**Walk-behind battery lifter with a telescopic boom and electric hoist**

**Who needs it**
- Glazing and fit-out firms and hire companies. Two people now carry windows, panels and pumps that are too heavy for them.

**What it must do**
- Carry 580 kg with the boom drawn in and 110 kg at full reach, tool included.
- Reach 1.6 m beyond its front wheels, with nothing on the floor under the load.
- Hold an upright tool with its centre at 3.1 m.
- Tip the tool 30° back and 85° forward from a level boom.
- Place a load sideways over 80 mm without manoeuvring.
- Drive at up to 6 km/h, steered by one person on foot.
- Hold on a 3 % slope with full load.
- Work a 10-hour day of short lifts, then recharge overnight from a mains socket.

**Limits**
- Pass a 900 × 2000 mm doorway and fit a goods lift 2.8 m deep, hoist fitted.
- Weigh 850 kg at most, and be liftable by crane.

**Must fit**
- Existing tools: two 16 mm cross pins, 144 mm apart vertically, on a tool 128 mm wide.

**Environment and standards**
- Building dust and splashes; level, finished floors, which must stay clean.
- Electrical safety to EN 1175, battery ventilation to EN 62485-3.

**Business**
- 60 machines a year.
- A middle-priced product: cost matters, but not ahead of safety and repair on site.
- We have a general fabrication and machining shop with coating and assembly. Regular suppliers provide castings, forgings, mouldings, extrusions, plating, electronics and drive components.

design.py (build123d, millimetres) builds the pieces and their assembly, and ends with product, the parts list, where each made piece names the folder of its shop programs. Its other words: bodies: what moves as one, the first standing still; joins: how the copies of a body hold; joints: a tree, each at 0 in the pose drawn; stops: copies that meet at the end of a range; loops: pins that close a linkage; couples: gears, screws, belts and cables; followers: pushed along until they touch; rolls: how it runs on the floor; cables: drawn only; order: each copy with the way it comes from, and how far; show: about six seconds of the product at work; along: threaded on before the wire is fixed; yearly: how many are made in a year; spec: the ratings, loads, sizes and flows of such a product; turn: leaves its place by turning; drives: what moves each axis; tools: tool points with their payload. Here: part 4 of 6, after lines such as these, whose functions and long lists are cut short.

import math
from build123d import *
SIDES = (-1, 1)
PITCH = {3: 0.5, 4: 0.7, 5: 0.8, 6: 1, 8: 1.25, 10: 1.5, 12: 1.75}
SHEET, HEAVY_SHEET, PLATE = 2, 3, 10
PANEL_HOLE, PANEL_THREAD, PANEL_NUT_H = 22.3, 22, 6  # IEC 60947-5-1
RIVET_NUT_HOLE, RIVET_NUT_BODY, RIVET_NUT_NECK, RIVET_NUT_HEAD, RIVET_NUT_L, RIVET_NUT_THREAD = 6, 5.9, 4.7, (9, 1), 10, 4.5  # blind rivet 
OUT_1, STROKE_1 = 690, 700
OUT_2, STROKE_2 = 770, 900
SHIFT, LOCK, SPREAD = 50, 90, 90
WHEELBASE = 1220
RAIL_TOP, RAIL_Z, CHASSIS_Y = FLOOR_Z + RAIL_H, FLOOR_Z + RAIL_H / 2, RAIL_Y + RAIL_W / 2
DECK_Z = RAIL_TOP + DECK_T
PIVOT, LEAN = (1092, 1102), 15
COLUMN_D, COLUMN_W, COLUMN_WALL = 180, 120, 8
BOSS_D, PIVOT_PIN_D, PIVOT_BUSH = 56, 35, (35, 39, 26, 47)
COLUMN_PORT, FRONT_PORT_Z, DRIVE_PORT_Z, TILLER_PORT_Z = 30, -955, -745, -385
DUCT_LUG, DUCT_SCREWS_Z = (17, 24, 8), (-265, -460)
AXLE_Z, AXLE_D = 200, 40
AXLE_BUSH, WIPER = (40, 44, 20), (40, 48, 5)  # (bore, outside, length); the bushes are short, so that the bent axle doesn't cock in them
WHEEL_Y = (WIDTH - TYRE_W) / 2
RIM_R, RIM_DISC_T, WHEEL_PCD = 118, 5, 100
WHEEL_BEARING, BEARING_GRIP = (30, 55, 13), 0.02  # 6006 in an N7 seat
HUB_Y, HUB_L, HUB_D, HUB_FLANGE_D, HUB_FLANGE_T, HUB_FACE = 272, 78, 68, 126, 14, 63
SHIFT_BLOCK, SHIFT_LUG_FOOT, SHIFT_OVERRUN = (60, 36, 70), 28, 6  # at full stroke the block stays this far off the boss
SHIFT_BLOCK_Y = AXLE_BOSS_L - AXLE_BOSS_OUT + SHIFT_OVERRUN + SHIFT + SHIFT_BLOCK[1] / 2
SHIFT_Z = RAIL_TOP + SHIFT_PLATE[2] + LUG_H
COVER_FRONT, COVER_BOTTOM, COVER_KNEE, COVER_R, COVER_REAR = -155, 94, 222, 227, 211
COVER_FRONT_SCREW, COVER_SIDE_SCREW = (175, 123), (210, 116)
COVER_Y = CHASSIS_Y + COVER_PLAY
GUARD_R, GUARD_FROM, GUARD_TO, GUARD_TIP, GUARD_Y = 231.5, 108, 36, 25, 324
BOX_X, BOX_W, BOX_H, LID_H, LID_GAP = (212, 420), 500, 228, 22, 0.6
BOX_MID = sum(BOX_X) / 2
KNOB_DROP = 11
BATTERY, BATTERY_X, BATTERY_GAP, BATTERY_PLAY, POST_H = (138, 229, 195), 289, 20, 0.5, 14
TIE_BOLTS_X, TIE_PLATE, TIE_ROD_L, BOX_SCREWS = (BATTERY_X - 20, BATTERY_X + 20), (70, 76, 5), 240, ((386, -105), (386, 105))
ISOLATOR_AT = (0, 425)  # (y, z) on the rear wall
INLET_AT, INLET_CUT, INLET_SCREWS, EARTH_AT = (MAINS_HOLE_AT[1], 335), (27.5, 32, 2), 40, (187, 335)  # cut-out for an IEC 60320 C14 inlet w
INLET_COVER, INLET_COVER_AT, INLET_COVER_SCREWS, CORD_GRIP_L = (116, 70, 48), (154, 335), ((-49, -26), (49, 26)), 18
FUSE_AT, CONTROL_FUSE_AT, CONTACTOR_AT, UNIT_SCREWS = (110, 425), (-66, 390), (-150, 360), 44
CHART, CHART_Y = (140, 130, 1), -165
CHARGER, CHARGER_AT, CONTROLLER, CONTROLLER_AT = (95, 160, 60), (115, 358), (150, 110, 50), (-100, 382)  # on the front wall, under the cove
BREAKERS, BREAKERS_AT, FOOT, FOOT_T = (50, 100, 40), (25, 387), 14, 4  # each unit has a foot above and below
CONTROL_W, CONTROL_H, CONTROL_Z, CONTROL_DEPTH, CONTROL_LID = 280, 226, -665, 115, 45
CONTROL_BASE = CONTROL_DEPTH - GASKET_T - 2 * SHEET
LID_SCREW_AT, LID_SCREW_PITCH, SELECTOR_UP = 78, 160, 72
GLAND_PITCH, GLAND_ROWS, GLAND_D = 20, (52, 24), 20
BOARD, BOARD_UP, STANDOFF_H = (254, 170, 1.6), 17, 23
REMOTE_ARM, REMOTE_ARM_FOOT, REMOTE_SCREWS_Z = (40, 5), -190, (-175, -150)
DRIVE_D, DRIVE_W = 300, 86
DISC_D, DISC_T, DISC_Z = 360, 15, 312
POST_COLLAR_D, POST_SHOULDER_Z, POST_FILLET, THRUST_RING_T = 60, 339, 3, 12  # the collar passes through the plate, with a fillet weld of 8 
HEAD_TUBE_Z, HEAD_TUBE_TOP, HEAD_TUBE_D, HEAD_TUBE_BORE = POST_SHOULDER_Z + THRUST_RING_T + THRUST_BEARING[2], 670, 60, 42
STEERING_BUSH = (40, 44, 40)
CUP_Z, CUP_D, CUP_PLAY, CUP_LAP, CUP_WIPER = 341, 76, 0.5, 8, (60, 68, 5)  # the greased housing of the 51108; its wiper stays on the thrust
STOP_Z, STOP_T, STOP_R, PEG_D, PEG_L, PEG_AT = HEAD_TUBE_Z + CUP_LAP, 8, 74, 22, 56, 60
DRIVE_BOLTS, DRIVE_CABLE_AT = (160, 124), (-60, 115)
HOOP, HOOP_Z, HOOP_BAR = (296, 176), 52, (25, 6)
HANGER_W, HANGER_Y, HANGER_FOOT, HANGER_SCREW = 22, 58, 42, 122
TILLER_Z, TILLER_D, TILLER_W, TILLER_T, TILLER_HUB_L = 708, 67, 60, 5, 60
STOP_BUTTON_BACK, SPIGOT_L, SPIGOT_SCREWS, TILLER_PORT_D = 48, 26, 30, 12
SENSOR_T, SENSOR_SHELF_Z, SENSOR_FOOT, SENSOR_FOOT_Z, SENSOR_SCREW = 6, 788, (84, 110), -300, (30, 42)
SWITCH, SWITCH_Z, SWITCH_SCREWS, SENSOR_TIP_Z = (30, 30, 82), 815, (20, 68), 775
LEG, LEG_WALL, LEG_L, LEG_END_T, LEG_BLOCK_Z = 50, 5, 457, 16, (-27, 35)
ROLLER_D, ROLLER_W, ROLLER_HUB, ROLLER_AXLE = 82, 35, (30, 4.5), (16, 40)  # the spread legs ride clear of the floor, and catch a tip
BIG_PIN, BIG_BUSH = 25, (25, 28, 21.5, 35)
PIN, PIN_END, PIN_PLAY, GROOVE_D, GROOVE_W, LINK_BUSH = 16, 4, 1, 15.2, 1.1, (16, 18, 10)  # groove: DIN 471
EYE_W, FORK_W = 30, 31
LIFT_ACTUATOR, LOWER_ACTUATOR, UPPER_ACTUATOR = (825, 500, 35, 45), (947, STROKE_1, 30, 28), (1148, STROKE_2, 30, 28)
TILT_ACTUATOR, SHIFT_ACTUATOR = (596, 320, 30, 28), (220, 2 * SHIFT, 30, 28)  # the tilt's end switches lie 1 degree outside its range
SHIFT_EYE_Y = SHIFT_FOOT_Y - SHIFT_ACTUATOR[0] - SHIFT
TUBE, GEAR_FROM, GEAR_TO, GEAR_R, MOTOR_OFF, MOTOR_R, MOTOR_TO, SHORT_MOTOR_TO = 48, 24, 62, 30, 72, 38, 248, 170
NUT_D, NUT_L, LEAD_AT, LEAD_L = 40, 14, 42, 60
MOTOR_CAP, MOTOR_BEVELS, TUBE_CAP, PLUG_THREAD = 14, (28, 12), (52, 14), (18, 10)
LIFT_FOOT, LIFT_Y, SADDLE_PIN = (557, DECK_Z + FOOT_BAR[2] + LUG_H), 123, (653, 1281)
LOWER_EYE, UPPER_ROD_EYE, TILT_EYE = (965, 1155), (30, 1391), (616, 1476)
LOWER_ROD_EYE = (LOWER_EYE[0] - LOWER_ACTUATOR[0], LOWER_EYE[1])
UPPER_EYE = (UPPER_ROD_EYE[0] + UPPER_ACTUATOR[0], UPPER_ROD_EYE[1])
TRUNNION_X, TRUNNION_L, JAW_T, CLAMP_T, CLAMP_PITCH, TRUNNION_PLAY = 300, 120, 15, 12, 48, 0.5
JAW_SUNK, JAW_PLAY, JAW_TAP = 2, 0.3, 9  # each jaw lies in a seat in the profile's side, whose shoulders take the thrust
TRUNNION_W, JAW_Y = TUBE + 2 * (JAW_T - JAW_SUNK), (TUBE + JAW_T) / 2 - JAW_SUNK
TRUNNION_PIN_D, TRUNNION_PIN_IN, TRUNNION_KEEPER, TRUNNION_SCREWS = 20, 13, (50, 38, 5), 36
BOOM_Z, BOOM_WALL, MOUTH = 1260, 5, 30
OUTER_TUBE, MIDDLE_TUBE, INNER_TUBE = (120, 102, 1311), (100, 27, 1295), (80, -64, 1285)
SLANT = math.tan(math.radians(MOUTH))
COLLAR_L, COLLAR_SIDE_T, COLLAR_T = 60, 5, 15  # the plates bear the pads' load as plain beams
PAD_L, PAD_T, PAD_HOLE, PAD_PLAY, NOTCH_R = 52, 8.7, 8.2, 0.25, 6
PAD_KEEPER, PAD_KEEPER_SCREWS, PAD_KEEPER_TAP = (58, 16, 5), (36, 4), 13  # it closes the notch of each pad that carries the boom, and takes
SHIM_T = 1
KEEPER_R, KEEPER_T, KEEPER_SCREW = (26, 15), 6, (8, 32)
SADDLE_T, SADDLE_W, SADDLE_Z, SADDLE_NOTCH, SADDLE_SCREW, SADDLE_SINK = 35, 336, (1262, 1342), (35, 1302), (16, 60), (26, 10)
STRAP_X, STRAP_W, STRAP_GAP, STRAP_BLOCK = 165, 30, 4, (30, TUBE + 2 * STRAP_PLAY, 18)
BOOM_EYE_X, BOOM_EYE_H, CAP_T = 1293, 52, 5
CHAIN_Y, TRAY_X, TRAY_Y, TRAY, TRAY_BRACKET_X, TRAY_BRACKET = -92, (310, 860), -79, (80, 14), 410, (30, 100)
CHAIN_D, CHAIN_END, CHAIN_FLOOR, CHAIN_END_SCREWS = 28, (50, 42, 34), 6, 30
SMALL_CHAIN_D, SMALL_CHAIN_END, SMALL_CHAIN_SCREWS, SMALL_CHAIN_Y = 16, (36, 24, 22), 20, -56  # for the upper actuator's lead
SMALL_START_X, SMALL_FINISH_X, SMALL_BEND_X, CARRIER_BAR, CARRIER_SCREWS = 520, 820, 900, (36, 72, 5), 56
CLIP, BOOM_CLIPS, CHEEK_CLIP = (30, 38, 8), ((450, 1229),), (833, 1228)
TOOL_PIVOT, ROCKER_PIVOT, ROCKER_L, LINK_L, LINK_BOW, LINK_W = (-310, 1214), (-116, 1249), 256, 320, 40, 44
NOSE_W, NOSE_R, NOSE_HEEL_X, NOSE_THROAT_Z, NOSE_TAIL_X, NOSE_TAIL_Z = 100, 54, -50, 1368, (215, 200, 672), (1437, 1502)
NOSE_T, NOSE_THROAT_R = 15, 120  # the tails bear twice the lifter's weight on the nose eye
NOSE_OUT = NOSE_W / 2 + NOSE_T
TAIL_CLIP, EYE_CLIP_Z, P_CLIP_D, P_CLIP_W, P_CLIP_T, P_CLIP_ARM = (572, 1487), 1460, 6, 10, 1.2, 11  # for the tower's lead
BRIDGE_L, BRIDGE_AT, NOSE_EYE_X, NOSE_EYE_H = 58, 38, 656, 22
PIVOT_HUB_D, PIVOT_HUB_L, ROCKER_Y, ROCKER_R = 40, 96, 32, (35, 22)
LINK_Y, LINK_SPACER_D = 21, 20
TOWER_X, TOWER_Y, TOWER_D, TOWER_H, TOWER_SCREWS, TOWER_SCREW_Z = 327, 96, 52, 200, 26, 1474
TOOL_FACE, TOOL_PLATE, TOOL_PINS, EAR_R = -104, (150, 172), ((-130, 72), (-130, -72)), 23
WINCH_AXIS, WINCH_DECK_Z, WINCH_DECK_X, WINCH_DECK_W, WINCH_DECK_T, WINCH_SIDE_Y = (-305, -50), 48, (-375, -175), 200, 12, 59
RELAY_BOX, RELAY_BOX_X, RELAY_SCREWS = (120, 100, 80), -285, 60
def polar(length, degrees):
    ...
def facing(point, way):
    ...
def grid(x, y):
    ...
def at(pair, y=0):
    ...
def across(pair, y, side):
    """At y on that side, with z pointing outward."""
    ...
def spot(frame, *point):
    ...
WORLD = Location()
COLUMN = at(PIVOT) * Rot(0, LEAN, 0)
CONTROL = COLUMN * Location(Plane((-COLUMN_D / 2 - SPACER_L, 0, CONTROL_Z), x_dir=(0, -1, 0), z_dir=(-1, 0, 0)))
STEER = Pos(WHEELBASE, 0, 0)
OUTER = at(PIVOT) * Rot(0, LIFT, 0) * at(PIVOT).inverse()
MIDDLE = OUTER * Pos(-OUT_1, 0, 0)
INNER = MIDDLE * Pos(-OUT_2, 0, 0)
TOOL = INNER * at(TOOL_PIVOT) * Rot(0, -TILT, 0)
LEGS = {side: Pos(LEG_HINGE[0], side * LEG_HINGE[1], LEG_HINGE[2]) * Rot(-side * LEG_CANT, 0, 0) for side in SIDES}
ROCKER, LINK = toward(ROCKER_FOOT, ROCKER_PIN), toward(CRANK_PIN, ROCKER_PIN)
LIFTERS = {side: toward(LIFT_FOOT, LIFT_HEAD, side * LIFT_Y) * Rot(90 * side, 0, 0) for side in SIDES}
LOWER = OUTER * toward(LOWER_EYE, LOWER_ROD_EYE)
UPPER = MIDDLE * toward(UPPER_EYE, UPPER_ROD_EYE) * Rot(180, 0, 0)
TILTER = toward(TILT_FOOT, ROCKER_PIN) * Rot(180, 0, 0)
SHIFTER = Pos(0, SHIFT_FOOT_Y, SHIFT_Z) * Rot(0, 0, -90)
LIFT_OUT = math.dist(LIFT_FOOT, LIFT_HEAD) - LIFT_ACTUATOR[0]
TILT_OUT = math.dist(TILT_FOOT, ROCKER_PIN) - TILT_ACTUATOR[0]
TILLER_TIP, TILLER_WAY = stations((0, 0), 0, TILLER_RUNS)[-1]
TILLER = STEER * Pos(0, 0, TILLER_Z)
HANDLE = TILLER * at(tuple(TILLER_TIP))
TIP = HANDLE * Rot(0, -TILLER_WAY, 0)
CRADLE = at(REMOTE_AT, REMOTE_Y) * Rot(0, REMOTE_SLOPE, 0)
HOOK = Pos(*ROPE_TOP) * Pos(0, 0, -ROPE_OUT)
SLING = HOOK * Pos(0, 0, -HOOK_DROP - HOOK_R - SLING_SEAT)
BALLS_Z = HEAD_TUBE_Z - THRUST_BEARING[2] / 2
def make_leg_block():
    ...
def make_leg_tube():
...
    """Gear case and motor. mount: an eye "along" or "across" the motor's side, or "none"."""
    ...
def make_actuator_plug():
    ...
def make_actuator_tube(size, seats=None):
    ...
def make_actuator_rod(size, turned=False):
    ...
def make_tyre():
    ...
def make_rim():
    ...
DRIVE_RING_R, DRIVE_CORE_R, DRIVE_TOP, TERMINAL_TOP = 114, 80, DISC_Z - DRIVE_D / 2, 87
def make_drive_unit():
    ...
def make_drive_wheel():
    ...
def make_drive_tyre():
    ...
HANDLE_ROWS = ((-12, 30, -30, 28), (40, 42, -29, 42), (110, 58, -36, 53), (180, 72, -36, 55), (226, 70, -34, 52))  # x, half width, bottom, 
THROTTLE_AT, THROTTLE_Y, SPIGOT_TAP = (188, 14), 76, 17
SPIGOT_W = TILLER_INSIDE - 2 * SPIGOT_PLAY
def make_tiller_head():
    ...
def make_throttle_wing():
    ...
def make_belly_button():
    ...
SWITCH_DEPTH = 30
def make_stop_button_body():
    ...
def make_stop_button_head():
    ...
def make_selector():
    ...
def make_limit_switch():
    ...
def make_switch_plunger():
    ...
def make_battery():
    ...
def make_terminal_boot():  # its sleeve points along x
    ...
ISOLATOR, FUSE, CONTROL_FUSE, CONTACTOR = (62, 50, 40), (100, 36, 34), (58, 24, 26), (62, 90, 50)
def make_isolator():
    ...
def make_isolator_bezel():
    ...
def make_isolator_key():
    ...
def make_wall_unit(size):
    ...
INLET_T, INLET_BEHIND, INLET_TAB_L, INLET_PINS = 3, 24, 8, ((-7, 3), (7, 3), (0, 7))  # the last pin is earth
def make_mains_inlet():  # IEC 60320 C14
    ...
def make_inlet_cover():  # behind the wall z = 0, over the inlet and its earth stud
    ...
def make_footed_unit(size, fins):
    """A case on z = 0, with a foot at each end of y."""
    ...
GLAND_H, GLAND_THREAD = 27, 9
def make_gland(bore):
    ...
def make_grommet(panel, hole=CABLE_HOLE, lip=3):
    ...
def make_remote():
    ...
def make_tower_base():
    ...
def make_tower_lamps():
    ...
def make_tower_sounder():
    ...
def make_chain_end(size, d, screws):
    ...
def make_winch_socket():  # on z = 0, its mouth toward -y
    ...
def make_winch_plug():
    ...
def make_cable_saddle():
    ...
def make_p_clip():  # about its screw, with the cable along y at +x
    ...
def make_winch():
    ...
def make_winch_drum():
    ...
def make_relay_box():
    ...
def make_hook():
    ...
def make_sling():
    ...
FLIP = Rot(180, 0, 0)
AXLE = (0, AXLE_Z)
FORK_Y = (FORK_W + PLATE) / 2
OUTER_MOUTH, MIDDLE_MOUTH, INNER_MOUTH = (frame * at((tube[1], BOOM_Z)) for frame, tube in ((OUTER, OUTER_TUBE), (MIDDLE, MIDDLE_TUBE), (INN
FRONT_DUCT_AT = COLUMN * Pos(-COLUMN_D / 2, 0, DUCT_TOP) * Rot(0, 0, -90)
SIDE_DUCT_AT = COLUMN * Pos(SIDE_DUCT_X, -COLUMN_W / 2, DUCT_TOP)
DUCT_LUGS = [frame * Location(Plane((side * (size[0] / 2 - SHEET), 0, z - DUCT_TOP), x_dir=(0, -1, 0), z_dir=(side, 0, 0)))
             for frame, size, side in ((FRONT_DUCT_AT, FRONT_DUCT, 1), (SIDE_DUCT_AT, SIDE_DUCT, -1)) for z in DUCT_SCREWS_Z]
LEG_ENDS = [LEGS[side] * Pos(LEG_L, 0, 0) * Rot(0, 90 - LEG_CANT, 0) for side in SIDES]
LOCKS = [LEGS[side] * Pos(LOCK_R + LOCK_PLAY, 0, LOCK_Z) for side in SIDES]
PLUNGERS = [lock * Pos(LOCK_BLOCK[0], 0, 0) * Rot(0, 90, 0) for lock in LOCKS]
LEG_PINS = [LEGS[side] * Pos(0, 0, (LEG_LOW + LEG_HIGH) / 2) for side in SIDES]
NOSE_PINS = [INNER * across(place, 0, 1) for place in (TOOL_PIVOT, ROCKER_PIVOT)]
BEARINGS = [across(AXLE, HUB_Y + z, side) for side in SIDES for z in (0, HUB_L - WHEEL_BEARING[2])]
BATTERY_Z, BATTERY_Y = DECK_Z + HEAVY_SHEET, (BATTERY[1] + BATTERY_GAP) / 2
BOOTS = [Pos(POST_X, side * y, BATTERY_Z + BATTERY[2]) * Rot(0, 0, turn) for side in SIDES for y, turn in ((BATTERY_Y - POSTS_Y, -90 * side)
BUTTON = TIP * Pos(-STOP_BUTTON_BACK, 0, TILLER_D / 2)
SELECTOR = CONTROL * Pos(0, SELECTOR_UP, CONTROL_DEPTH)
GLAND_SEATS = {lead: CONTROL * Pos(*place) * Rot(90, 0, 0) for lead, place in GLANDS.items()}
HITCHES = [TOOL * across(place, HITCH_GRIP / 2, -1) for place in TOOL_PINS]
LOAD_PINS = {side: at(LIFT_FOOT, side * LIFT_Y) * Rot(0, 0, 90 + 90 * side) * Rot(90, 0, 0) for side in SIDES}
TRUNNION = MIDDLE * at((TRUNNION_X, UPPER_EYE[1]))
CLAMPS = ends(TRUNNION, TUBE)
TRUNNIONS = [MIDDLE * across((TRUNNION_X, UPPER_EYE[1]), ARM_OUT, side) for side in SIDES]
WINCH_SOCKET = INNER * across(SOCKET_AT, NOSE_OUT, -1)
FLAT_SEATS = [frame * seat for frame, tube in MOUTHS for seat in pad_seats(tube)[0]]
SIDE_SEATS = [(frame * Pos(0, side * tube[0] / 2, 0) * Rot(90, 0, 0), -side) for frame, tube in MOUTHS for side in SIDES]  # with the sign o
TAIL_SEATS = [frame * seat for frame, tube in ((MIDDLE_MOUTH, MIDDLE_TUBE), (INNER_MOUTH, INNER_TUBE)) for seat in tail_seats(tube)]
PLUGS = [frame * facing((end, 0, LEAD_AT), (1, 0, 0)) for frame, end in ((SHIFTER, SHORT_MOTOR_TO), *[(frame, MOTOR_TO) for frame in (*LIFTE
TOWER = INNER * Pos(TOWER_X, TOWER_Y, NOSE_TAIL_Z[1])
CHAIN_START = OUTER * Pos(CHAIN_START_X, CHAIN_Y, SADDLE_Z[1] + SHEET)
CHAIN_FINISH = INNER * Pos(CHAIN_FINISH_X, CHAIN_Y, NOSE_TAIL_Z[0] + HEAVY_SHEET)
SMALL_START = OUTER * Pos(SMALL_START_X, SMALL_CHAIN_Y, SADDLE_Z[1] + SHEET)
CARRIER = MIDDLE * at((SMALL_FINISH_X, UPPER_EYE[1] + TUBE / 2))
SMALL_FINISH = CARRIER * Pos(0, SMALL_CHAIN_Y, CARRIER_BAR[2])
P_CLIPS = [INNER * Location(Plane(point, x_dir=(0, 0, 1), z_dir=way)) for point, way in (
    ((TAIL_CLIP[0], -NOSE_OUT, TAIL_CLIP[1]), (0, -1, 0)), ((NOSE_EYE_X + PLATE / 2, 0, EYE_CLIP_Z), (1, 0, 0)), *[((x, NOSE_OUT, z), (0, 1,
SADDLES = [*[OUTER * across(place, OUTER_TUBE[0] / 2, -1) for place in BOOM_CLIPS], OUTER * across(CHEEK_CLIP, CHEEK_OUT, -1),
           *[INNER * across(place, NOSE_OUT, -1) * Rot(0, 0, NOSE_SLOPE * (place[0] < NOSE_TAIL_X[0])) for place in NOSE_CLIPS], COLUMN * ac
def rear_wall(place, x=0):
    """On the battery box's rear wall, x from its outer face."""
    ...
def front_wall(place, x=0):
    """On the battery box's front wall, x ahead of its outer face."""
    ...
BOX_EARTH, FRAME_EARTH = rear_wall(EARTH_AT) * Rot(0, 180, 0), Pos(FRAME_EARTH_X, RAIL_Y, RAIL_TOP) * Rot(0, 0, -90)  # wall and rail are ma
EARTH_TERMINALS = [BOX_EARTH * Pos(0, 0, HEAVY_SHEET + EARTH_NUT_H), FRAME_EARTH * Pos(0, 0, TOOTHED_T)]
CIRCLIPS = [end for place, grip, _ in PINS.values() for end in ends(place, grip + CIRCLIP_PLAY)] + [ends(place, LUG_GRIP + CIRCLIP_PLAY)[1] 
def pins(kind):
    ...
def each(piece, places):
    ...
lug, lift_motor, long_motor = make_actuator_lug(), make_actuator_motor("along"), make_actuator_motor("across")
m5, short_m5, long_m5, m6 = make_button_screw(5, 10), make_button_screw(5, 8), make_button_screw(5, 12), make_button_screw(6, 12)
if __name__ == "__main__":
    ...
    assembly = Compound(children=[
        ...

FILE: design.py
        *each(make_mudguard(), [at(AXLE, s * (COVER_Y + SHEET)) * Rot(0, 90 - (GUARD_FROM + GUARD_TO) / 2, 0) * Rot(0, 0, 90 - 90 * s) for s in SIDES]),  # Mudguard
        *each(m5, [facing((COVER_FRONT, s * COVER_FRONT_SCREW[0], COVER_FRONT_SCREW[1]), (-1, 0, 0)) for s in SIDES] + [across(COVER_SIDE_SCREW, COVER_Y + SHEET, s) for s in SIDES]),  # Cover screw
        # battery box
        at((BOX_MID, DECK_Z)) * make_battery_tub(),  # Battery tub-1
        at((BOX_X[0], DECK_Z)) * make_battery_box_front(),  # Battery box front-1
        at((BOX_X[1], DECK_Z)) * make_battery_box_rear(),  # Battery box rear-1
        *each(m5, [Pos(x, y, BATTERY_Z) for x, y in BOX_SCREWS]),  # Tub screw
        *each(make_clinch_nut(), [across((BOX_MID, DECK_Z + BOX_H - KNOB_DROP), BOX_W / 2 - HEAVY_SHEET, s) * FLIP for s in SIDES]),  # Knob nut

        at((BOX_MID, LID_Z)) * FLIP * make_battery_lid(),  # Battery lid-1
        at((BOX_MID, LID_Z), CHART_Y) * make_chart_plate(),  # Load chart plate-1
        *each(make_lid_knob(), [across((BOX_MID, DECK_Z + BOX_H - KNOB_DROP), LID[1] / 2, s) for s in SIDES]),  # Lid knob
        *each(make_battery(), [Pos(BATTERY_X, s * BATTERY_Y, BATTERY_Z) for s in SIDES]),  # Battery
        *each(make_terminal_boot(), BOOTS),  # Terminal boot
        Pos(BATTERY_X, 0, BATTERY_Z + BATTERY[2]) * make_battery_clamp(),  # Battery clamp-1
        Pos(BATTERY_X, 0, BATTERY_Z) * make_battery_frame(),  # Battery frame-1
        *each(make_threaded_rod(8, TIE_ROD_L), [Pos(x, 0, RAIL_TOP - 16 + TIE_ROD_L) for x in TIE_BOLTS_X]),  # Battery rod
        *each(make_nut(8, 13, 6.8, 2.4), [Pos(x, 0, z) * turn for z, turn in ((RAIL_TOP, FLIP), (BATTERY_Z + BATTERY[2] + TIE_PLATE[2], WORLD)) for x in TIE_BOLTS_X]),  # Battery nut
        rear_wall(ISOLATOR_AT, -HEAVY_SHEET) * make_isolator(),  # Isolator switch-1
        rear_wall(ISOLATOR_AT, -HEAVY_SHEET) * make_isolator_key(),  # Isolator key-1
        rear_wall(ISOLATOR_AT) * make_isolator_bezel(),  # Isolator bezel-1
        rear_wall(FUSE_AT, -HEAVY_SHEET) * make_wall_unit(FUSE),  # Main fuse-1
        rear_wall(CONTROL_FUSE_AT, -HEAVY_SHEET) * make_wall_unit(CONTROL_FUSE),  # Control fuse-1
        rear_wall(CONTACTOR_AT, -HEAVY_SHEET) * make_wall_unit(CONTACTOR),  # Main contactor-1
        rear_wall(INLET_AT) * make_mains_inlet(),  # Charging inlet-1
        rear_wall(INLET_COVER_AT, -HEAVY_SHEET) * make_inlet_cover(),  # Inlet cover-1
        *each(m5, [rear_wall(place) for place in REAR_WALL_HOLES]),  # Wall screw
        *each(make_countersunk_screw(3, 6), [rear_wall(INLET_AT, INLET_T) * Pos(s * INLET_SCREWS / 2, 0, 0) for s in SIDES]),  # Inlet screw
        BOX_EARTH * make_clinch_stud(4, 15),  # Earth stud-1
        BOX_EARTH * Pos(0, 0, HEAVY_SHEET) * make_nut(4, 7, EARTH_NUT_H),  # Earth nut-1
        *each(make_ring_terminal(), EARTH_TERMINALS),  # Earth terminal
        EARTH_TERMINALS[0] * Pos(0, 0, TERMINAL_T) * make_nut(4, 7, EARTH_NUT_H, 1.8),  # Earth lock nut-1
        FRAME_EARTH * make_toothed_washer(),  # Earth washer-1
        EARTH_TERMINALS[1] * Pos(0, 0, TERMINAL_T) * make_cap_screw(4, 10),  # Earth screw-1
        front_wall(CONTROLLER_AT) * make_footed_unit(CONTROLLER, 11),  # Traction controller-1
        front_wall(BREAKERS_AT) * make_footed_unit(BREAKERS, 0),  # Branch breakers-1
        front_wall(CHARGER_AT) * make_footed_unit(CHARGER, 7),  # Charger-1
        *each(short_m5, [front_wall(place, FOOT_T) for place in UNIT_HOLES]),  # Unit screw
        # control box, ducts, remote
        CONTROL * make_control_box(),  # Control box-1
        CONTROL * Pos(0, (CONTROL_H - SHEET) / 2, 0) * make_control_top(),  # Control box top-1
        CONTROL * Pos(0, (SHEET - CONTROL_H) / 2, 0) * make_control_bottom(),  # Control box bottom-1
        CONTROL * Pos(0, 0, CONTROL_BASE) * make_control_rim(),  # Control box rim-1
        CONTROL * Pos(0, 0, CONTROL_BASE + SHEET) * make_lid_gasket(),  # Lid gasket-1
        *each(m6, [CONTROL * Pos(x, y, SHEET) for x, y in BOX_SPACERS]),  # Control box screw
        *each(make_standoff(), [CONTROL * Pos(x, y, 0) for x, y in BOARD_POSTS]),  # Standoff
        *each(make_rivet_nut(), [CONTROL * facing((s * CONTROL_W / 2, k * LID_SCREW_PITCH / 2, LID_SCREW_AT), (s, 0, 0)) for s in SIDES for k in SIDES]),  # Lid nut
        CONTROL * Pos(0, BOARD_UP, SHEET + STANDOFF_H) * make_control_board(),  # Control board-1
        *each(make_cap_screw(3, 6), [CONTROL * Pos(x, y, SHEET + STANDOFF_H + BOARD[2]) for x, y in BOARD_POSTS]),  # Board screw
        *each(make_gland(10), [seat for lead, seat in GLAND_SEATS.items() if lead != "SUPPLY"]),  # Cable gland
        GLAND_SEATS["SUPPLY"] * make_gland(13),  # Supply gland-1
        *each(make_nut(GLAND_D, 24, 3), [seat * Pos(0, 0, -SHEET) * FLIP for seat in GLAND_SEATS.values()]),  # Gland nut
        CONTROL * Pos(0, 0, CONTROL_DEPTH) * Rot(0, 180, 0) * make_control_lid(),  # Control lid-1
        *each(make_button_screw(4, 14), [CONTROL * facing((s * CONTROL_LID_W / 2, k * LID_SCREW_PITCH / 2, LID_SCREW_AT), (s, 0, 0)) for s in SIDES for k in SIDES]),  # Lid screw
        SELECTOR * make_selector(),  # Selector switch-1
        *each(make_nut(PANEL_THREAD, 26, PANEL_NUT_H), [p * Pos(0, 0, -t) * FLIP for p, t in ((SELECTOR, SHEET), (BUTTON, HEAVY_SHEET), (TOWER, HEAVY_SHEET))]),  # Panel nut
        FRONT_DUCT_AT * make_front_duct(),  # Front duct-1
        SIDE_DUCT_AT * make_side_duct(),  # Side duct-1
        *each(m5, [place * Pos(DUCT_LUG[0] / 2, 0, SHEET) for place in DUCT_LUGS]),  # Duct screw
        COLUMN * Pos(0, COLUMN_W / 2, 0) * make_remote_arm(),  # Remote arm-1
        CRADLE * make_remote_cradle(),  # Remote cradle-1
        *each(make_button_screw(6, 14), [COLUMN * across((0, z), COLUMN_W / 2 + REMOTE_ARM[1], 1) for z in REMOTE_SCREWS_Z]),  # Remote arm screw
        CRADLE * Pos(0, 0, SHEET) * make_remote(),  # Remote control-1
        # overload sensor
        COLUMN * Pos(COLUMN_D / 2, 0, SENSOR_FOOT_Z) * make_sensor_foot(),  # Sensor foot-1
        STEER * Pos(0, 0, SENSOR_SHELF_Z) * make_sensor_shelf(),  # Sensor shelf-1
        STEER * Pos(UPRIGHT_X, 0, SENSOR_SHELF_Z) * make_sensor_upright(),  # Sensor upright-1
        STEER * Pos(0, 0, SENSOR_SHELF_Z) * make_sensor_gusset(),  # Sensor gusset-1
        *each(make_button_screw(8, 16), [COLUMN * facing((SENSOR_BACK, s * SENSOR_SCREW[0], SENSOR_FOOT_Z + SENSOR_SCREW[1]), (1, 0, 0)) for s in SIDES]),  # Sensor screw
        STEER * Pos(0, 0, SWITCH_Z) * make_limit_switch(),  # Overload switch-1
        STEER * Pos(0, 0, SWITCH_Z) * make_switch_plunger(),  # Overload switch plunger-1
        *each(make_cap_screw(4, 35), [STEER * facing((SWITCH[0] / 2, y, z), (1, 0, 0)) for y, z in SWITCH_HOLES]),  # Switch screw
        # front axle
        across(AXLE, 0, 1) * make_axle(),  # Axle-1
        across(AXLE, SHIFT_BLOCK_Y, 1) * make_shift_block(),  # Shift block-1
        *each(make_shift_lug(), [Pos(s * FORK_Y, SHIFT_EYE_Y, SHIFT_Z) for s in SIDES]),  # Shift lug
        *each(make_hex_bolt(10, 75), [facing((SHIFT_BLOCK[0] / 2, SHIFT_BLOCK_Y, AXLE_Z), (1, 0, 0)), TILLER * across(TILLER_BOLT, TILLER_W / 2, -1)]),  # Cross bolt
        *each(make_nut(10, 16, 8.4, 3), [facing((-SHIFT_BLOCK[0] / 2, SHIFT_BLOCK_Y, AXLE_Z), (-1, 0, 0)), TILLER * across(TILLER_BOLT, TILLER_W / 2, 1)]),  # Lock nut
        SHIFTER * make_actuator_motor("across", SHORT_MOTOR_TO),  # Shift actuator motor-1
        SHIFTER * make_actuator_tube(SHIFT_ACTUATOR),  # Shift actuator tube-1
        SHIFTER * Pos(SHIFT, 0, 0) * make_actuator_rod(SHIFT_ACTUATOR),  # Shift actuator rod-1
        *each(make_hub(), [across(AXLE, HUB_Y, s) for s in SIDES]),  # Hub
        *each(make_inner_ring(), BEARINGS),  # Wheel bearing inner ring
        *each(make_outer_ring(), BEARINGS),  # Wheel bearing outer ring
        *each(make_bearing_spacer(), [across(AXLE, HUB_Y + WHEEL_BEARING[2], s) for s in SIDES]),  # Bearing spacer
        *each(make_rim(), [across(AXLE, WHEEL_Y, s) for s in SIDES]),  # Rim
        *each(make_tyre(), [across(AXLE, WHEEL_Y, s) for s in SIDES]),  # Tyre
        *each(make_hex_bolt(12, 20), [across(AXLE, HUB_Y + HUB_FACE + RIM_DISC_T, s) * Pos(polar(WHEEL_PCD / 2, 45 + 90 * k)) for s in SIDES for k in range(4)]),  # Wheel bolt
        # stabilisers
        *each(make_leg_block(), LEGS.values()),  # Stabiliser block
        *each(make_leg_tube(), LEGS.values()),  # Stabiliser tube
        *each(make_leg_end(), LEG_ENDS),  # Stabiliser end
        *each(make_lock_block(), LOCKS),  # Lock block
        *each(make_bush(*BIG_BUSH), [LEGS[s] * Pos(0, 0, z) * turn for s in SIDES for z, turn in zip(LEG_BLOCK_Z, (FLIP, WORLD))]),  # Stabiliser bush
        *each(make_leg_pin(), LEG_PINS),  # Stabiliser pin
        *each(make_plunger_body(), PLUNGERS),  # Index plunger body
        *each(make_plunger_pin(), PLUNGERS),  # Index plunger pin
        *each(make_roller(), [end * Pos(0, 0, LEG_END_T + (ROLLER_AXLE[1] - ROLLER_W + ROLLER_HUB[1]) / 2) for end in LEG_ENDS]),  # Roller
        *each(make_shoulder_screw(*ROLLER_AXLE), [end * Pos(0, 0, LEG_END_T) for end in LEG_ENDS]),  # Roller screw
        # steering and drive wheel
        STEER * Pos(0, 0, POST_SHOULDER_Z) * Rot(0, 0, 90) * make_post(),  # Steering post-1
        STEER * Pos(0, 0, DISC_Z) * make_drive_plate(),  # Drive plate-1
        STEER * Pos(PEG_AT, 0, DISC_Z + DISC_T) * make_steering_peg(),  # Steering peg-1
        STEER * Pos(*DRIVE_CABLE_AT, DISC_Z) * make_grommet(DISC_T, COLUMN_PORT),  # Drive grommet-1
        STEER * Pos(0, 0, POST_SHOULDER_Z) * make_thrust_ring(),  # Thrust ring-1
        STEER * Pos(0, 0, POST_SHOULDER_Z + THRUST_RING_T) * make_shaft_washer(),  # Thrust bearing shaft washer-1
        STEER * Pos(0, 0, BALLS_Z) * make_thrust_balls(),  # Thrust bearing balls-1
        STEER * Pos(0, 0, HEAD_TUBE_Z) * FLIP * make_housing_washer(),  # Thrust bearing housing washer-1
        STEER * Pos(0, 0, DRIVE_D / 2) * make_drive_unit(),  # Drive motor-1
        across((WHEELBASE, DRIVE_D / 2), 0, -1) * make_drive_wheel(),  # Drive wheel-1
        across((WHEELBASE, DRIVE_D / 2), 0, -1) * make_drive_tyre(),  # Drive tyre-1
        *each(make_cap_screw(10, 30), [STEER * Pos(x, y, DISC_Z + DISC_T) for x, y in grid(*DRIVE_BOLTS)]),  # Drive screw
        *each(make_guard_bow(), [STEER * Pos(0, 0, HOOP_Z) * Rot(0, 0, turn) for turn in (0, 180)]),  # Guard bow
        *each(make_guard_hanger(), [STEER * Pos(0, s * HANGER_Y, DISC_Z) * Rot(0, 0, turn) for turn in (180, 0) for s in SIDES]),  # Guard hanger
        *each(make_cap_screw(6, 25), [STEER * Pos(x, y, DISC_Z + DISC_T) for x, y in HANGER_SCREWS]),  # Guard screw
        TILLER * at(TILLER_BOLT) * Rot(0, 0, 90) * make_tiller_hub(),  # Tiller hub-1
        *each(make_tiller_side(), [TILLER * Pos(0, s * (TILLER_W - TILLER_T) / 2, 0) for s in SIDES]),  # Tiller side
        TILLER * make_tiller_top(),  # Tiller top-1
        TILLER * make_tiller_bottom(),  # Tiller bottom-1
        TILLER * facing(TILLER_PORT, (1, 0, 0)) * make_grommet(HEAVY_SHEET, TILLER_PORT_D, 1.5),  # Tiller grommet-1
        HANDLE * make_tiller_head(),  # Tiller head-1
        *each(make_throttle_wing(), [HANDLE * across(THROTTLE_AT, THROTTLE_Y, s) for s in SIDES]),  # Throttle wing
        HANDLE * Pos(HANDLE_ROWS[-1][0], 0, 0) * make_belly_button(),  # Belly button-1
        *each(make_button_screw(6, 20), [TIP * across(p, TILLER_W / 2, s) for s in SIDES for p in SPIGOT_HOLES]),  # Tiller screw
        BUTTON * make_stop_button_body(),  # Emergency stop body-1
        BUTTON * make_stop_button_head(),  # Emergency stop button-1
        STEER * Pos(0, 0, SENSOR_TIP_Z - 7.5) * make_hex_bolt(12, 40),  # Sensor bolt-1
        STEER * Pos(0, 0, POST_TOP) * make_nut(12, 18, 10.8),  # Sensor nut-1
        # lift actuators
        *each(lift_motor, LIFTERS.values()),  # Lift actuator motor
        *each(make_actuator_tube(LIFT_ACTUATOR), LIFTERS.values()),  # Lift actuator tube
        *each(make_actuator_rod(LIFT_ACTUATOR, True), [frame * Pos(LIFT_OUT, 0, 0) for frame in LIFTERS.values()]),  # Lift actuator rod
        *each(make_shoulder_screw(*SADDLE_SCREW), [OUTER * across(SADDLE_PIN, SADDLE_SEAT, s) for s in SIDES]),  # Saddle screw
        *each(make_load_pin(), LOAD_PINS.values()),  # Load pin
        *each(make_actuator_plug(), PLUGS),  # Actuator plug
        # outer boom
        OUTER_MOUTH * make_outer_tube(),  # Outer tube-1
        *each(make_outer_collar_side(), [OUTER_MOUTH * Pos(0, s * (OUTER_TUBE[0] + COLLAR_SIDE_T) / 2, 0) for s in SIDES]),  # Outer collar side
        *each(make_outer_collar_plate(), FLAT_SEATS[:2]),  # Outer collar plate
        *each(make_cheek(), [OUTER * at(PIVOT, s * (CHEEK_OUT - PLATE / 2)) for s in SIDES]),  # Cheek
        *each(make_cheek_boss(), [OUTER * across(LOWER_EYE, FORK_W / 2, s) for s in SIDES]),  # Cheek boss
        OUTER * at(SADDLE_PIN) * make_saddle(),  # Saddle-1
        OUTER * at((OUTER_TUBE[2], BOOM_Z)) * make_boom_cap(),  # Boom cap-1
        OUTER * at((BOOM_EYE_X, BOOM_Z + OUTER_TUBE[0] / 2)) * make_boom_eye(),  # Boom eye-1
        OUTER * at((STRAP_X, BOOM_Z - OUTER_TUBE[0] / 2 - STRAP_H)) * make_actuator_strap(),  # Actuator strap-1
        OUTER * at((STRAP_X, BOOM_Z - (OUTER_TUBE[0] + STRAP_BLOCK[2]) / 2)) * make_strap_block(),  # Strap block-1
        *each(m6, [OUTER * across(STRAP_SCREW, STRAP_BLOCK[1] / 2 + HEAVY_SHEET, s) for s in SIDES]),  # Strap screw
        OUTER * Pos(TRAY_BRACKET_X, CHAIN_Y, SADDLE_Z[1]) * make_tray_bracket(),  # Tray bracket-1
        OUTER * Pos(TRAY_X[0], TRAY_Y, SADDLE_Z[1]) * make_chain_tray(),  # Chain tray-1
        *each(m5, [OUTER * Pos(x, CHAIN_Y, SADDLE_Z[1] + SHEET) for x in (TRAY_BRACKET_X, SADDLE_PIN[0])]),  # Tray screw
        *each(make_chain_end(CHAIN_END, CHAIN_D, CHAIN_END_SCREWS), [CHAIN_START, CHAIN_FINISH]),  # Energy chain end
        *each(short_m5, [end * Pos(s * CHAIN_END_SCREWS / 2, 0, -t) * FLIP for end, t in ((CHAIN_START, SHEET), (CHAIN_FINISH, HEAVY_SHEET)) for s in SIDES]),  # Chain screw
        *each(make_chain_end(SMALL_CHAIN_END, SMALL_CHAIN_D, SMALL_CHAIN_SCREWS), [SMALL_START, SMALL_FINISH]),  # Small chain end
        *each(short_m5, [SMALL_START * Pos(s * SMALL_CHAIN_SCREWS / 2, 0, -SHEET) * FLIP for s in SIDES]),  # Small chain screw
        *each(m5, [SMALL_FINISH * Pos(s * SMALL_CHAIN_SCREWS / 2, 0, -CARRIER_BAR[2]) * FLIP for s in SIDES]),  # Chain end screw
        CARRIER * make_chain_carrier(),  # Chain carrier-1
        CARRIER * Pos(0, 0, -TUBE) * make_carrier_bar(),  # Carrier bar-1
        *each(make_cap_screw(5, 60), [CARRIER * Pos(x, y, CARRIER_BAR[2]) for x, y in CARRIER_HOLES]),  # Carrier screw
        OUTER * across(PIVOT, 0, 1) * make_pivot_pin(),  # Pivot pin-1
        OUTER * at(PIVOT, -CHEEK_OUT) * make_keeper(),  # Keeper-1
        OUTER * at(PIVOT) * across(KEEPER_SCREW, CHEEK_OUT + KEEPER_T, -1) * make_button_screw(8, 16),  # Keeper screw-1
        LOWER * long_motor,  # Lower actuator motor-1
        LOWER * make_actuator_tube(LOWER_ACTUATOR),  # Lower actuator tube-1
        LOWER * Pos(OUT_1, 0, 0) * make_actuator_rod(LOWER_ACTUATOR),  # Lower actuator rod-1
        *each(make_cable_saddle(), SADDLES),  # Cable holder
        *each(m5, [place * Pos(0, 0, CLIP[2] / 2) for place in SADDLES]),  # Holder screw
        # wear pads
        *each(make_flat_shim(), [seat * Pos(0, 0, -SHIM_T / 2) for seat in FLAT_SEATS]),  # Flat shim
        *each(make_flat_pad(), [seat * Pos(0, 0, -SHIM_T - PAD_T / 2) for seat in FLAT_SEATS]),  # Flat wear pad
        *each(make_button_screw(8, 20), [seat * Pos(x, y, COLLAR_T) for seat in FLAT_SEATS for x, y in FLAT_PAD_HOLES]),  # Flat pad screw
        *each(make_pad_keeper(), FLAT_SEATS),  # Pad keeper
        *each(make_button_screw(5, 16), [seat * facing((-PAD_KEEPER[2], y, z), (-1, 0, 0)) for seat in FLAT_SEATS for y, z in PAD_KEEPER_HOLES]),  # Pad keeper screw
        *each(make_side_shim(), [seat * Pos(0, 0, -out * SHIM_T / 2) for seat, out in SIDE_SEATS]),  # Side shim
        *each(make_side_pad(), [seat * Pos(0, 0, -out * (SHIM_T + PAD_T / 2)) for seat, out in SIDE_SEATS]),  # Side wear pad
        *each(make_button_screw(8, 10), [seat * facing((x, y, out * COLLAR_SIDE_T), (0, 0, out)) for seat, out in SIDE_SEATS for x, y in SIDE_PAD_HOLES]),  # Side pad screw
        *each(make_tail_shim(), TAIL_SEATS),  # Tail shim
        *each(make_tail_pad(), [seat * Pos(0, 0, SHIM_T) for seat in TAIL_SEATS]),  # Tail wear pad
        # middle boom
        MIDDLE_MOUTH * make_middle_tube(),  # Middle tube-1
        *each(make_middle_collar_side(), [MIDDLE_MOUTH * Pos(0, s * (MIDDLE_TUBE[0] + COLLAR_SIDE_T) / 2, 0) for s in SIDES]),  # Middle collar side
        *each(make_middle_collar_plate(), FLAT_SEATS[2:]),  # Middle collar plate
        *each(make_actuator_arm(), [TRUNNION * Pos(0, s * (ARM_OUT - PLATE / 2), 0) for s in SIDES]),  # Actuator arm
        *each(make_rod_lug(), [MIDDLE * at(LOWER_ROD_EYE, s * FORK_Y) for s in SIDES]),  # Rod lug
        UPPER * make_actuator_motor("none"),  # Upper actuator motor-1
        UPPER * make_actuator_tube(UPPER_ACTUATOR, UPPER_EYE[0] - TRUNNION_X),  # Upper actuator tube-1
        UPPER * Pos(OUT_2, 0, 0) * make_actuator_rod(UPPER_ACTUATOR),  # Upper actuator rod-1
        *each(make_trunnion_jaw(), [TRUNNION * Pos(0, s * JAW_Y, 0) for s in SIDES]),  # Trunnion jaw
        *each(make_trunnion_plate(), CLAMPS),  # Trunnion plate
        *each(make_button_screw(5, 20), [place * Pos(x, y, CLAMP_T) for place in CLAMPS for x, y in CLAMP_HOLES]),  # Jaw screw
        *each(make_trunnion_pin(), [place * Pos(0, 0, TRUNNION_PIN_L / 2 - PLATE - TRUNNION_PLAY - TRUNNION_PIN_IN) for place in TRUNNIONS]),  # Trunnion pin
        *each(make_trunnion_keeper(), TRUNNIONS),  # Trunnion keeper
        *each(long_m5, [place * Pos(x, y, TRUNNION_KEEPER[2]) for place in TRUNNIONS for x, y in TRUNNION_HOLES]),  # Trunnion screw
        # inner boom and nose
        INNER_MOUTH * make_inner_tube(),  # Inner tube-1
        *each(make_nose_bridge(), [INNER_MOUTH * at((BRIDGE_AT + z * SLANT, z)) for z in (s * (INNER_TUBE[0] + PLATE) / 2 for s in SIDES)]),  # Nose bridge
        *each(make_nose_plate(), [INNER * at(TOOL_PIVOT, s * (NOSE_OUT - NOSE_T / 2)) for s in SIDES]),  # Nose plate
        *each(make_nose_boss(), [INNER * across(p, FORK_W / 2, s) for s in SIDES for p in (UPPER_ROD_EYE, TILT_EYE)]),  # Nose boss

        INNER * at((NOSE_EYE_X, NOSE_TAIL_Z[1])) * make_nose_eye(),  # Nose eye-1
        CHAIN_FINISH * Pos(0, 0, -HEAVY_SHEET) * make_chain_bracket(),  # Chain bracket-1
        *each(make_nose_pin(), NOSE_PINS),  # Nose pin
        INNER * Pos(TOWER_X, NOSE_OUT, NOSE_TAIL_Z[1]) * make_tower_bracket(),  # Tower bracket-1
        *each(m5, [INNER * across(p, NOSE_OUT + HEAVY_SHEET, 1) for p in TOWER_HOLES]),  # Tower screw
        TOWER * make_tower_base(),  # Signal tower base-1
        TOWER * make_tower_lamps(),  # Signal tower lamps-1
        TOWER * make_tower_sounder(),  # Signal tower sounder-1
        *each(make_p_clip(), P_CLIPS),  # Lead clip
        *each(m5, [place * Pos(0, 0, 2 * P_CLIP_T) for place in P_CLIPS]),  # Clip screw
        WINCH_SOCKET * make_winch_socket(),  # Winch socket-1
        WINCH_SOCKET * make_winch_plug(),  # Winch plug-1
        *each(long_m5, [INNER * across(p, NOSE_OUT + FOOT_T, -1) for p in SOCKET_HOLES]),  # Socket screw
        # tilt linkage and tool plate
        TILTER * long_motor,  # Tilt actuator motor-1
        TILTER * make_actuator_tube(TILT_ACTUATOR),  # Tilt actuator tube-1
        TILTER * Pos(TILT_OUT, 0, 0) * make_actuator_rod(TILT_ACTUATOR),  # Tilt actuator rod-1
        *each(make_pivot_hub(), [frame * across((0, 0), -PIVOT_HUB_L / 2, 1) for frame in (TOOL, ROCKER)]),  # Pivot hub
        *each(make_bush(*BIG_BUSH), [frame * across((0, 0), PIVOT_HUB_L / 2, s) for frame in (TOOL, ROCKER) for s in SIDES]),  # Hub bush
        *each(make_rocker(), [ROCKER * Pos(0, s * ROCKER_Y, 0) for s in SIDES]),  # Rocker
        *each(make_curved_link(), [LINK * Pos(0, s * LINK_Y, 0) for s in SIDES]),  # Curved link
        LINK * across((LINK_L / 2, LINK_BOW), 0, 1) * make_link_spacer(),  # Link spacer-1
        *each(make_wrapped_bush(*LINK_BUSH), [LINK * across((x, 0), LINK_Y - PLATE / 2, s) for s in SIDES for x in (0, LINK_L)]),  # Link bush
        *each(make_tool_side(), [TOOL * Pos(0, s * ROCKER_Y, 0) for s in SIDES]),  # Tool bracket side
        TOOL * Pos(TOOL_FACE, 0, 0) * make_tool_plate(),  # Tool plate-1
        *each(make_tool_ear(), [TOOL * Pos(TOOL_FACE, s * (TOOL_PLATE[0] - PLATE) / 2, 0) for s in SIDES]),  # Tool ear
        *each(make_lug_pin(), pins("Lug pin")),  # Lug pin
        *each(make_cheek_pin(), pins("Cheek pin")),  # Cheek pin
        *each(make_eye_pin(), pins("Eye pin")),  # Eye pin
        *each(make_link_pin(), pins("Link pin")),  # Link pin
        *each(make_circlip(), CIRCLIPS),  # Circlip
        *each(make_hitch_pin(), HITCHES),  # Hitch pin
        *each(make_pull_ring(), [place * Pos(0, 0, HITCH_EYE + HITCH_RING_R - 0.5) for place in HITCHES]),  # Pull ring
        *each(make_spring_cotter(), [place * Pos(0, 0, -HITCH_GRIP - WIRE / 2) for place in HITCHES]),  # Spring cotter
        *each(make_winch_side(), [TOOL * Pos(0, s * WINCH_SIDE_Y, 0) for s in SIDES]),  # Winch bracket side
        TOOL * Pos(0, 0, WINCH_DECK_Z) * make_winch_deck(),  # Winch deck-1
        TOOL * at(WINCH_AXIS) * make_winch(),  # Winch motor-1
        TOOL * across(WINCH_AXIS, 0, 1) * make_winch_drum(),  # Winch drum-1
        *each(make_cap_screw(10, 30), [TOOL * Pos(x, y, WINCH_DECK_Z + WINCH_DECK_T) for x, y in WINCH_BOLTS]),  # Winch screw
        TOOL * Pos(RELAY_BOX_X, 0, WINCH_DECK_Z + WINCH_DECK_T) * make_relay_box(),  # Winch contactor-1
        *each(make_cap_screw(8, 25), [TOOL * Pos(x, y, WINCH_DECK_Z) * FLIP for x, y in RELAY_BOLTS]),  # Contactor screw
        HOOK * make_hook(),  # Hook-1
        SLING * make_sling(),  # Round sling-1
    ])


# ---------------------------------------------------------------- product

YELLOW, BLACK, GREY, ZINC = "#e6d62e paint", "black paint", "#d0d2d4 paint", "zinc steel"
S355, S235, DC01, ALLOY = "structural steel S355", "mild steel S235", "steel DC01", "alloy steel 42CrMo4"
MADE = {
    (S355, YELLOW): """Column, Head plate, Column cap, Pivot boss, Left rail, Right rail, Taper rail, Front plate, Deck, Foot bar, Actuator lug, Shift plate, Axle boss, Box spacer,
        Duct lug, Rear beam, Rear eye, Head tube, Steering stop, Bearing cup, Ballast rod, Lock plate, Lock gusset, Hinge plate, Shift block, Shift lug,
        Stabiliser block, Stabiliser tube, Stabiliser end, Lock block,
        Tiller hub, Tiller side, Outer tube, Outer collar side, Outer collar plate, Cheek, Cheek boss, Saddle, Boom cap, Boom eye, Tray bracket, Strap block, Middle tube, Middle collar side,
        Middle collar plate, Actuator arm, Rod lug, Inner tube, Nose bridge, Nose plate, Nose boss, Nose eye, Chain bracket""",
    (S235, YELLOW): """Floor plate, Mudguard, Battery tub, Battery box front, Battery box rear, Battery frame, Remote arm, Sensor foot, Sensor shelf, Sensor upright, Sensor gusset, Tiller top,
        Tiller bottom, Actuator strap, Tower bracket, Chain carrier, Carrier bar""",
    (DC01, YELLOW): "Front cover, Cover side, Cover spacer, Battery lid, Remote cradle, Chain tray",
    (DC01, GREY): "Control box, Control box top, Control box bottom, Control box rim, Control lid",
    (DC01, BLACK): "Front duct, Side duct",
    (S235, BLACK): "Ballast plate, Guard bow, Guard hanger, Battery clamp",
    (S355, BLACK): "Drive plate, Steering peg",
    (S355, "chrome"): "Steering post, Thrust ring",
    (S355, ZINC): """Retainer, Hub, Bearing spacer, Pad keeper, Trunnion jaw, Trunnion plate, Pivot hub, Rocker, Curved link, Link spacer, Tool bracket side, Tool plate, Tool ear,
        Winch bracket side, Winch deck""",
    (S355, "nickel"): "Keeper, Trunnion keeper, Trunnion pin",
    (ALLOY, "nickel"): "Pivot pin, Stabiliser pin, Nose pin, Lug pin, Cheek pin, Eye pin, Link pin",
    (ALLOY, "chrome"): "Axle",
    ("acetal (POM)", "white plastic"): "Flat wear pad, Side wear pad, Tail wear pad, Roller",
    ("stainless steel 304", "stainless steel"): "Flat shim, Side shim, Tail shim",
    ("foam", "black foam"): "Lid gasket",
    ("aluminium 5052-H32", "aluminium"): "Load chart plate",
    ("FR4", "green"): "Control board",
}
STANDARD = {
    "ISO10642 M3x6": "Inlet screw", "ISO10642 M10x25": "Retainer screw", "ISO7380 M4x14": "Lid screw", "ISO7380 M5x8": "Chain screw, Small chain screw, Unit screw",
    "ISO7380 M5x10": "Floor screw, Chain end screw, Cover screw, Tub screw, Wall screw, Duct screw, Tray screw, Holder screw, Tower screw, Clip screw",
    "ISO7380 M5x12": "Trunnion screw, Socket screw", "ISO7380 M5x16": "Pad keeper screw", "ISO7380 M5x20": "Jaw screw", "ISO4762 M5x60": "Carrier screw",
    "ISO7380 M6x12": "Control box screw, Strap screw", "ISO7380 M6x14": "Remote arm screw", "ISO7380 M6x20": "Tiller screw", "ISO7380 M8x10": "Side pad screw", "ISO7380 M8x20": "Flat pad screw",
    "ISO7380 M8x16": "Sensor screw, Keeper screw", "ISO4762 M3x6": "Board screw", "ISO4762 M4x10": "Earth screw", "ISO4762 M4x35": "Switch screw", "ISO4762 M6x25": "Guard screw",
    "ISO4762 M8x25": "Contactor screw", "ISO4762 M10x30": "Drive screw, Winch screw", "ROD M8x240": "Battery rod", "ISO7040 M8": "Battery nut",
    "STANDOFF M3x25": "Standoff", "CLINCH M6": "Knob nut", "STUD M4x15": "Earth stud", "ISO4032 M4": "Earth nut", "ISO10511 M4": "Earth lock nut",
    "ISO4017 M10x75": "Cross bolt", "ISO4017 M12x20": "Wheel bolt", "ISO4017 M12x40": "Sensor bolt", "ISO7040 M10": "Lock nut", "ISO4032 M12": "Sensor nut",
}


def listed(text):
    return [name.strip() for name in text.split(",")]


def copies(text):
    """Names from "Cheek 1-2, Saddle, Pin 3": a range, the first, or one."""
    names = []
    for item in listed(text):
        name, _, numbers = item.rpartition(" ") if item[-1].isdigit() else (item, "", "1")
        first, _, last = numbers.partition("-")
        names += [f"{name}-{k}" for k in range(int(first), int(last or first) + 1)]
    return names


def thread(d, start, way, length, male=False, pitch=None):
    return {"male": male, "d": d, "pitch": pitch or PITCH[d], "from": list(start), "to": list(Vector(start) + Vector(way) * length)}


def unit(name, material, finish, grams, *threads):
    return {"bought": name, "material": material, "finish": finish, "grams": grams, **({"threads": list(threads)} if threads else {})}


def actuator(kind, size, newtons, speed, amps, grams, option="", end=MOTOR_TO):
    socket_thread = thread(PLUG_THREAD[0], (end, 0, LEAD_AT), BACK, PLUG_THREAD[1], True, 1)
    name = f"electric linear actuator 24 V {amps} A, {newtons} N, {speed} mm/s, stroke {size[1]}, self-locking screw, brake, end switches, Hall encoder, IP66{option}"
    return {f"{kind} actuator motor": unit(name, "aluminium, steel and copper", "#202124 paint", grams[0], socket_thread),
            f"{kind} actuator tube": unit(name, "aluminium and steel", "aluminium", grams[1]),
            f"{kind} actuator rod": unit(name, "stainless steel", "stainless steel", grams[2])}


def bush(size, grams):
    kind = f"flanged composite bush {size[0]} x {size[1]} x {size[2]}, flange {size[3]}" if size[3:] else f"wrapped composite bush {size[0]} x {size[1]} x {size[2]}"
    return unit(kind, "mild steel strip with sintered bronze and PTFE lining", "tin-plated steel", grams)


UP, DOWN, FORWARD, BACK, NEAR, FAR = (0, 0, 1), (0, 0, -1), (-1, 0, 0), (1, 0, 0), (0, -1, 0), (0, 1, 0)
LIFT_FORCE, BOOM_FORCE, TILT_FORCE, SHIFT_FORCE = 20000, 10000, 20000, 4500
LIFT_SPEED, BOOM_SPEED, TILT_SPEED, SHIFT_SPEED = 5, 11, 5, 8
WALL_THREADS = [thread(5, (s * UNIT_SCREWS / 2, 0, 0), DOWN, 10) for s in SIDES]
WHEEL = "solid wheel 400 x 105, non-marking rubber on a steel rim, 4 bolts on 100"
WHEEL_DRIVE = "drive wheel unit 300 x 86: dc gear motor 24 V 1000 W 3 N m, planetary gearbox 30:1, brake 10 N m, encoder"
TILLER_HEAD = "tiller head with throttle wings, belly switch and battery gauge"
HOIST = "electric winch: dc gear motor 24 V 600 W, 580 kg at 4 m/min, planetary gearbox 153:1, load brake, fairlead, geared upper and lower limit switches, encoder"
SIGNAL_TOWER = "signal tower 24 V 5 W, three lamps and sounder"
STOP_BUTTON = "emergency stop button 22 mm, twist release, 2 NC"
PLUNGER = "index plunger M24x2, hardened pin 16, travel 16, no rest position"
LIMIT_SWITCH = "plunger limit switch EN 50047, 24 V 3 A, 1 NO + 1 NC, snap action, with return spring"
KEY_ISOLATOR = "battery isolator switch 24 V 250 A with key"
CONNECTOR = "heavy-duty connector, socket and keyed plug with locking lever, 2 x 70 A and 8 signal poles, IP65"
BOUGHT = {
    **actuator("Lift", LIFT_ACTUATOR, LIFT_FORCE, LIFT_SPEED, 13, (5200, 3600, 2000)),
    **actuator("Lower", LOWER_ACTUATOR, BOOM_FORCE, BOOM_SPEED, 13, (3900, 3400, 1600)),
    **actuator("Upper", UPPER_ACTUATOR, BOOM_FORCE, BOOM_SPEED, 13, (3900, 4000, 2000), f", for trunnion mounting: no rear eye, two seats {TRUNNION_L} x {JAW_SUNK} in the profile"),
    **actuator("Tilt", TILT_ACTUATOR, TILT_FORCE, TILT_SPEED, 13, (3900, 2000, 1000)),
    **actuator("Shift", SHIFT_ACTUATOR, SHIFT_FORCE, SHIFT_SPEED, 6, (2900, 600, 400), end=SHORT_MOTOR_TO),
    "Actuator plug": unit("circular cable plug M18 x 1, keyed, 4 x 10 A and 3 signal poles, IP67", "PA6 and brass", "black plastic", 30, thread(PLUG_THREAD[0], (0, 0, 0), UP, PLUG_THREAD[1] + 2, pitch=1)),
    "Load pin": unit("load measuring pin 16 mm, 25 kN, with amplifier, 5 V in, 0.5 to 4.5 V out, IP67", "stainless steel", "stainless steel", 210),
    **{name: unit(f"rod wiper {size[0]} x {size[1]} x {size[2]}, steel-cased", "rubber NBR", "black rubber", grams)
       for name, size, grams in (("Axle wiper", WIPER, 8), ("Post wiper", WIPER, 8), ("Cup wiper", CUP_WIPER, 12))},
    "Grease nipple": unit("grease nipple M6, DIN 71412 A, straight", "zinc steel", ZINC, 3.1, thread(GREASE_NIPPLE_D, (0, 0, 0), DOWN, GREASE_NIPPLE_DEEP, True)),
    "Pivot bush": bush(PIVOT_BUSH, 53), "Axle bush": bush(AXLE_BUSH, 40), "Steering bush": bush(STEERING_BUSH, 80),
    "Stabiliser bush": bush(BIG_BUSH, 24), "Hub bush": bush(BIG_BUSH, 24), "Link bush": bush(LINK_BUSH, 4),
    "Wheel bearing inner ring": unit("ball bearing 6006-2RS, 30 x 55 x 13", "bearing steel 100Cr6", "ground steel", 45),
    "Wheel bearing outer ring": unit("ball bearing 6006-2RS, 30 x 55 x 13", "bearing steel 100Cr6", "ground steel", 75),
    **{f"Thrust bearing {name}": unit("thrust ball bearing 51108, 40 x 60 x 13", "bearing steel 100Cr6", "ground steel", grams)
       for name, grams in (("shaft washer", 45.6), ("balls", 30), ("housing washer", 44.4))},
    "Tyre": unit(WHEEL, "rubber", "#d6c0ae rubber", 11000), "Rim": unit(WHEEL, "steel", "#555a63 paint", 4500),
    "Drive motor": unit(WHEEL_DRIVE, "cast iron, steel and copper", BLACK, 27000, *[thread(10, (x, y, DRIVE_TOP), DOWN, 19) for x, y in grid(*DRIVE_BOLTS)]),
    "Drive wheel": unit(WHEEL_DRIVE, "cast iron", "#303236 paint", 7000), "Drive tyre": unit(WHEEL_DRIVE, "rubber", "black rubber", 3000),
    "Tiller head": unit(TILLER_HEAD, "PA6-GF30", "#55585e plastic", 1700,
                        *[thread(6, spot(Rot(0, -TILLER_WAY, 0), x, s * SPIGOT_W / 2, z), (0, -s, 0), SPIGOT_TAP) for s in SIDES for x, z in SPIGOT_HOLES]),
    "Throttle wing": unit(TILLER_HEAD, "PA6", "#e8642a plastic", 25), "Belly button": unit(TILLER_HEAD, "PA6", "#d02a30 plastic", 80),
    "Emergency stop body": unit(STOP_BUTTON, "PA6", "black plastic", 40, thread(PANEL_THREAD, (0, 0, 0), DOWN, SWITCH_DEPTH, True, 1.5)),
    "Emergency stop button": unit(STOP_BUTTON, "PA6", "red plastic", 14),
    "Selector switch": unit("selector switch 22 mm, 24 V 6 A", "PA6", "black plastic", 50, thread(PANEL_THREAD, (0, 0, 0), DOWN, SWITCH_DEPTH, True, 1.5)),
    "Panel nut": unit("panel nut M22x1.5", "PA6", "black plastic", 3, thread(PANEL_THREAD, (0, 0, 0), UP, PANEL_NUT_H, pitch=1.5)),
    "Overload switch": unit(LIMIT_SWITCH, "PA6-GF30", "#4a4d52 plastic", 85), "Overload switch plunger": unit(LIMIT_SWITCH, "stainless steel", "stainless steel", 25),
    "Battery": unit("sealed lead-acid battery 12 V 60 Ah", "lead in ABS", "#3a3c40 plastic", 18000),
    "Terminal boot": unit("insulating battery terminal boot, for an 18 mm post and 16 mm2 cable", "rubber", "black rubber", 11),
    "Isolator switch": unit(KEY_ISOLATOR, "PA6-GF30 with brass inserts", "black plastic", 200, *WALL_THREADS),
    "Isolator key": unit(KEY_ISOLATOR, "PA6-GF30", "#701c1c plastic", 20), "Isolator bezel": unit(KEY_ISOLATOR, "PA6-GF30", "black plastic", 3),
    "Main fuse": unit("fuse holder with a main fuse 125 A and a fuse 15 A for the charger", "PA6-GF30 with brass inserts", "black plastic", 120, *WALL_THREADS),
    "Control fuse": unit("fuse holder with a blade fuse 5 A", "PA6-GF30 with brass inserts", "black plastic", 40, *WALL_THREADS),
    "Main contactor": unit("sealed contactor 24 V 125 A with coil suppression", "PA6-GF30 and copper, with brass inserts", "black plastic", 450, *WALL_THREADS),
    "Branch breakers": unit("two self-resetting thermal circuit breakers 24 V 40 A in a terminal box", "PA6-GF30", "black plastic", 150),
    "Charging inlet": unit("IEC appliance inlet C14, 10 A, with fuse, screwed, 6.3 mm tabs", "PA6", "black plastic", 18),
    "Inlet cover": unit("insulating terminal housing 116 x 70 x 48 with cord grip", "PA6 V0 with brass inserts", "black plastic", 95, *[thread(5, (x, y, 0), DOWN, 10) for x, y in INLET_COVER_SCREWS]),
    "Earth washer": unit("serrated lock washer DIN 6798 A 4.3", "spring steel", ZINC, 0.14),
    "Lid nut": unit("blind rivet nut M4, flat head, sheet 0.5-3, steel", "zinc steel", ZINC, 1.38, thread(4, (0, 0, RIVET_NUT_THREAD - RIVET_NUT_L), DOWN, RIVET_NUT_THREAD)),
    "Earth terminal": unit("bare ring terminal 2.5 mm2, M4", "copper, tinned", "tin", 1.2),
    "Charger": unit("battery charger 110 to 230 V in, 24 V 8 A out, sealed, with drive inhibit", "aluminium", "aluminium", 1300),
    "Traction controller": unit("dc motor controller 24 V 120 A with brake and contactor outputs and a speed-limit input", "aluminium", "#303236 paint", 900),
    "Remote control": unit("wired remote control pendant 24 V, ten buttons and stop button", "ABS", "#303236 plastic", 450),
    "Signal tower base": unit(SIGNAL_TOWER, "PC", "#c8cacc plastic", 90, thread(PANEL_THREAD, (0, 0, 0), DOWN, 16, True, 1.5)),
    "Signal tower lamps": unit(SIGNAL_TOWER, "PC", "#e4e6e8 plastic", 130), "Signal tower sounder": unit(SIGNAL_TOWER, "PC", "black plastic", 60),
    **{name: unit(f"cable gland M20 x 1.5, cable {grip} mm, nylon, IP68", "PA6", "black plastic", 13, thread(GLAND_D, (0, 0, 0), DOWN, GLAND_THREAD, True, 1.5))
       for name, grip in (("Cable gland", "5 to 10"), ("Supply gland", "7 to 13"))},
    "Gland nut": unit("hex lock nut M20x1.5, 24 across flats, 3 high", "brass", "nickel", 5, thread(GLAND_D, (0, 0, 0), UP, 3, pitch=1.5)),
    "Deck grommet": unit("rubber grommet for a 44 mm hole, 5 mm panel", "rubber", "black rubber", 8),
    "Battery grommet": unit("rubber grommet for a 44 mm hole, 8 mm panel", "rubber", "black rubber", 10),
    "Mains grommet": unit("rubber grommet for a 16 mm hole, 8 mm panel", "rubber", "black rubber", 3),
    "Tiller grommet": unit("rubber grommet for a 12 mm hole, 3 mm panel", "rubber", "black rubber", 1),
    "Column grommet": unit("rubber grommet for a 30 mm hole, 8 mm panel", "rubber", "black rubber", 6),
    "Drive grommet": unit("rubber grommet for a 30 mm hole, 15 mm panel", "rubber", "black rubber", 8),
    "Lid knob": unit("star knob 24 with M6 x 10 stud", "PA6 and steel", "black plastic", 10, thread(6, (0, 0, 0), DOWN, 10, True)),
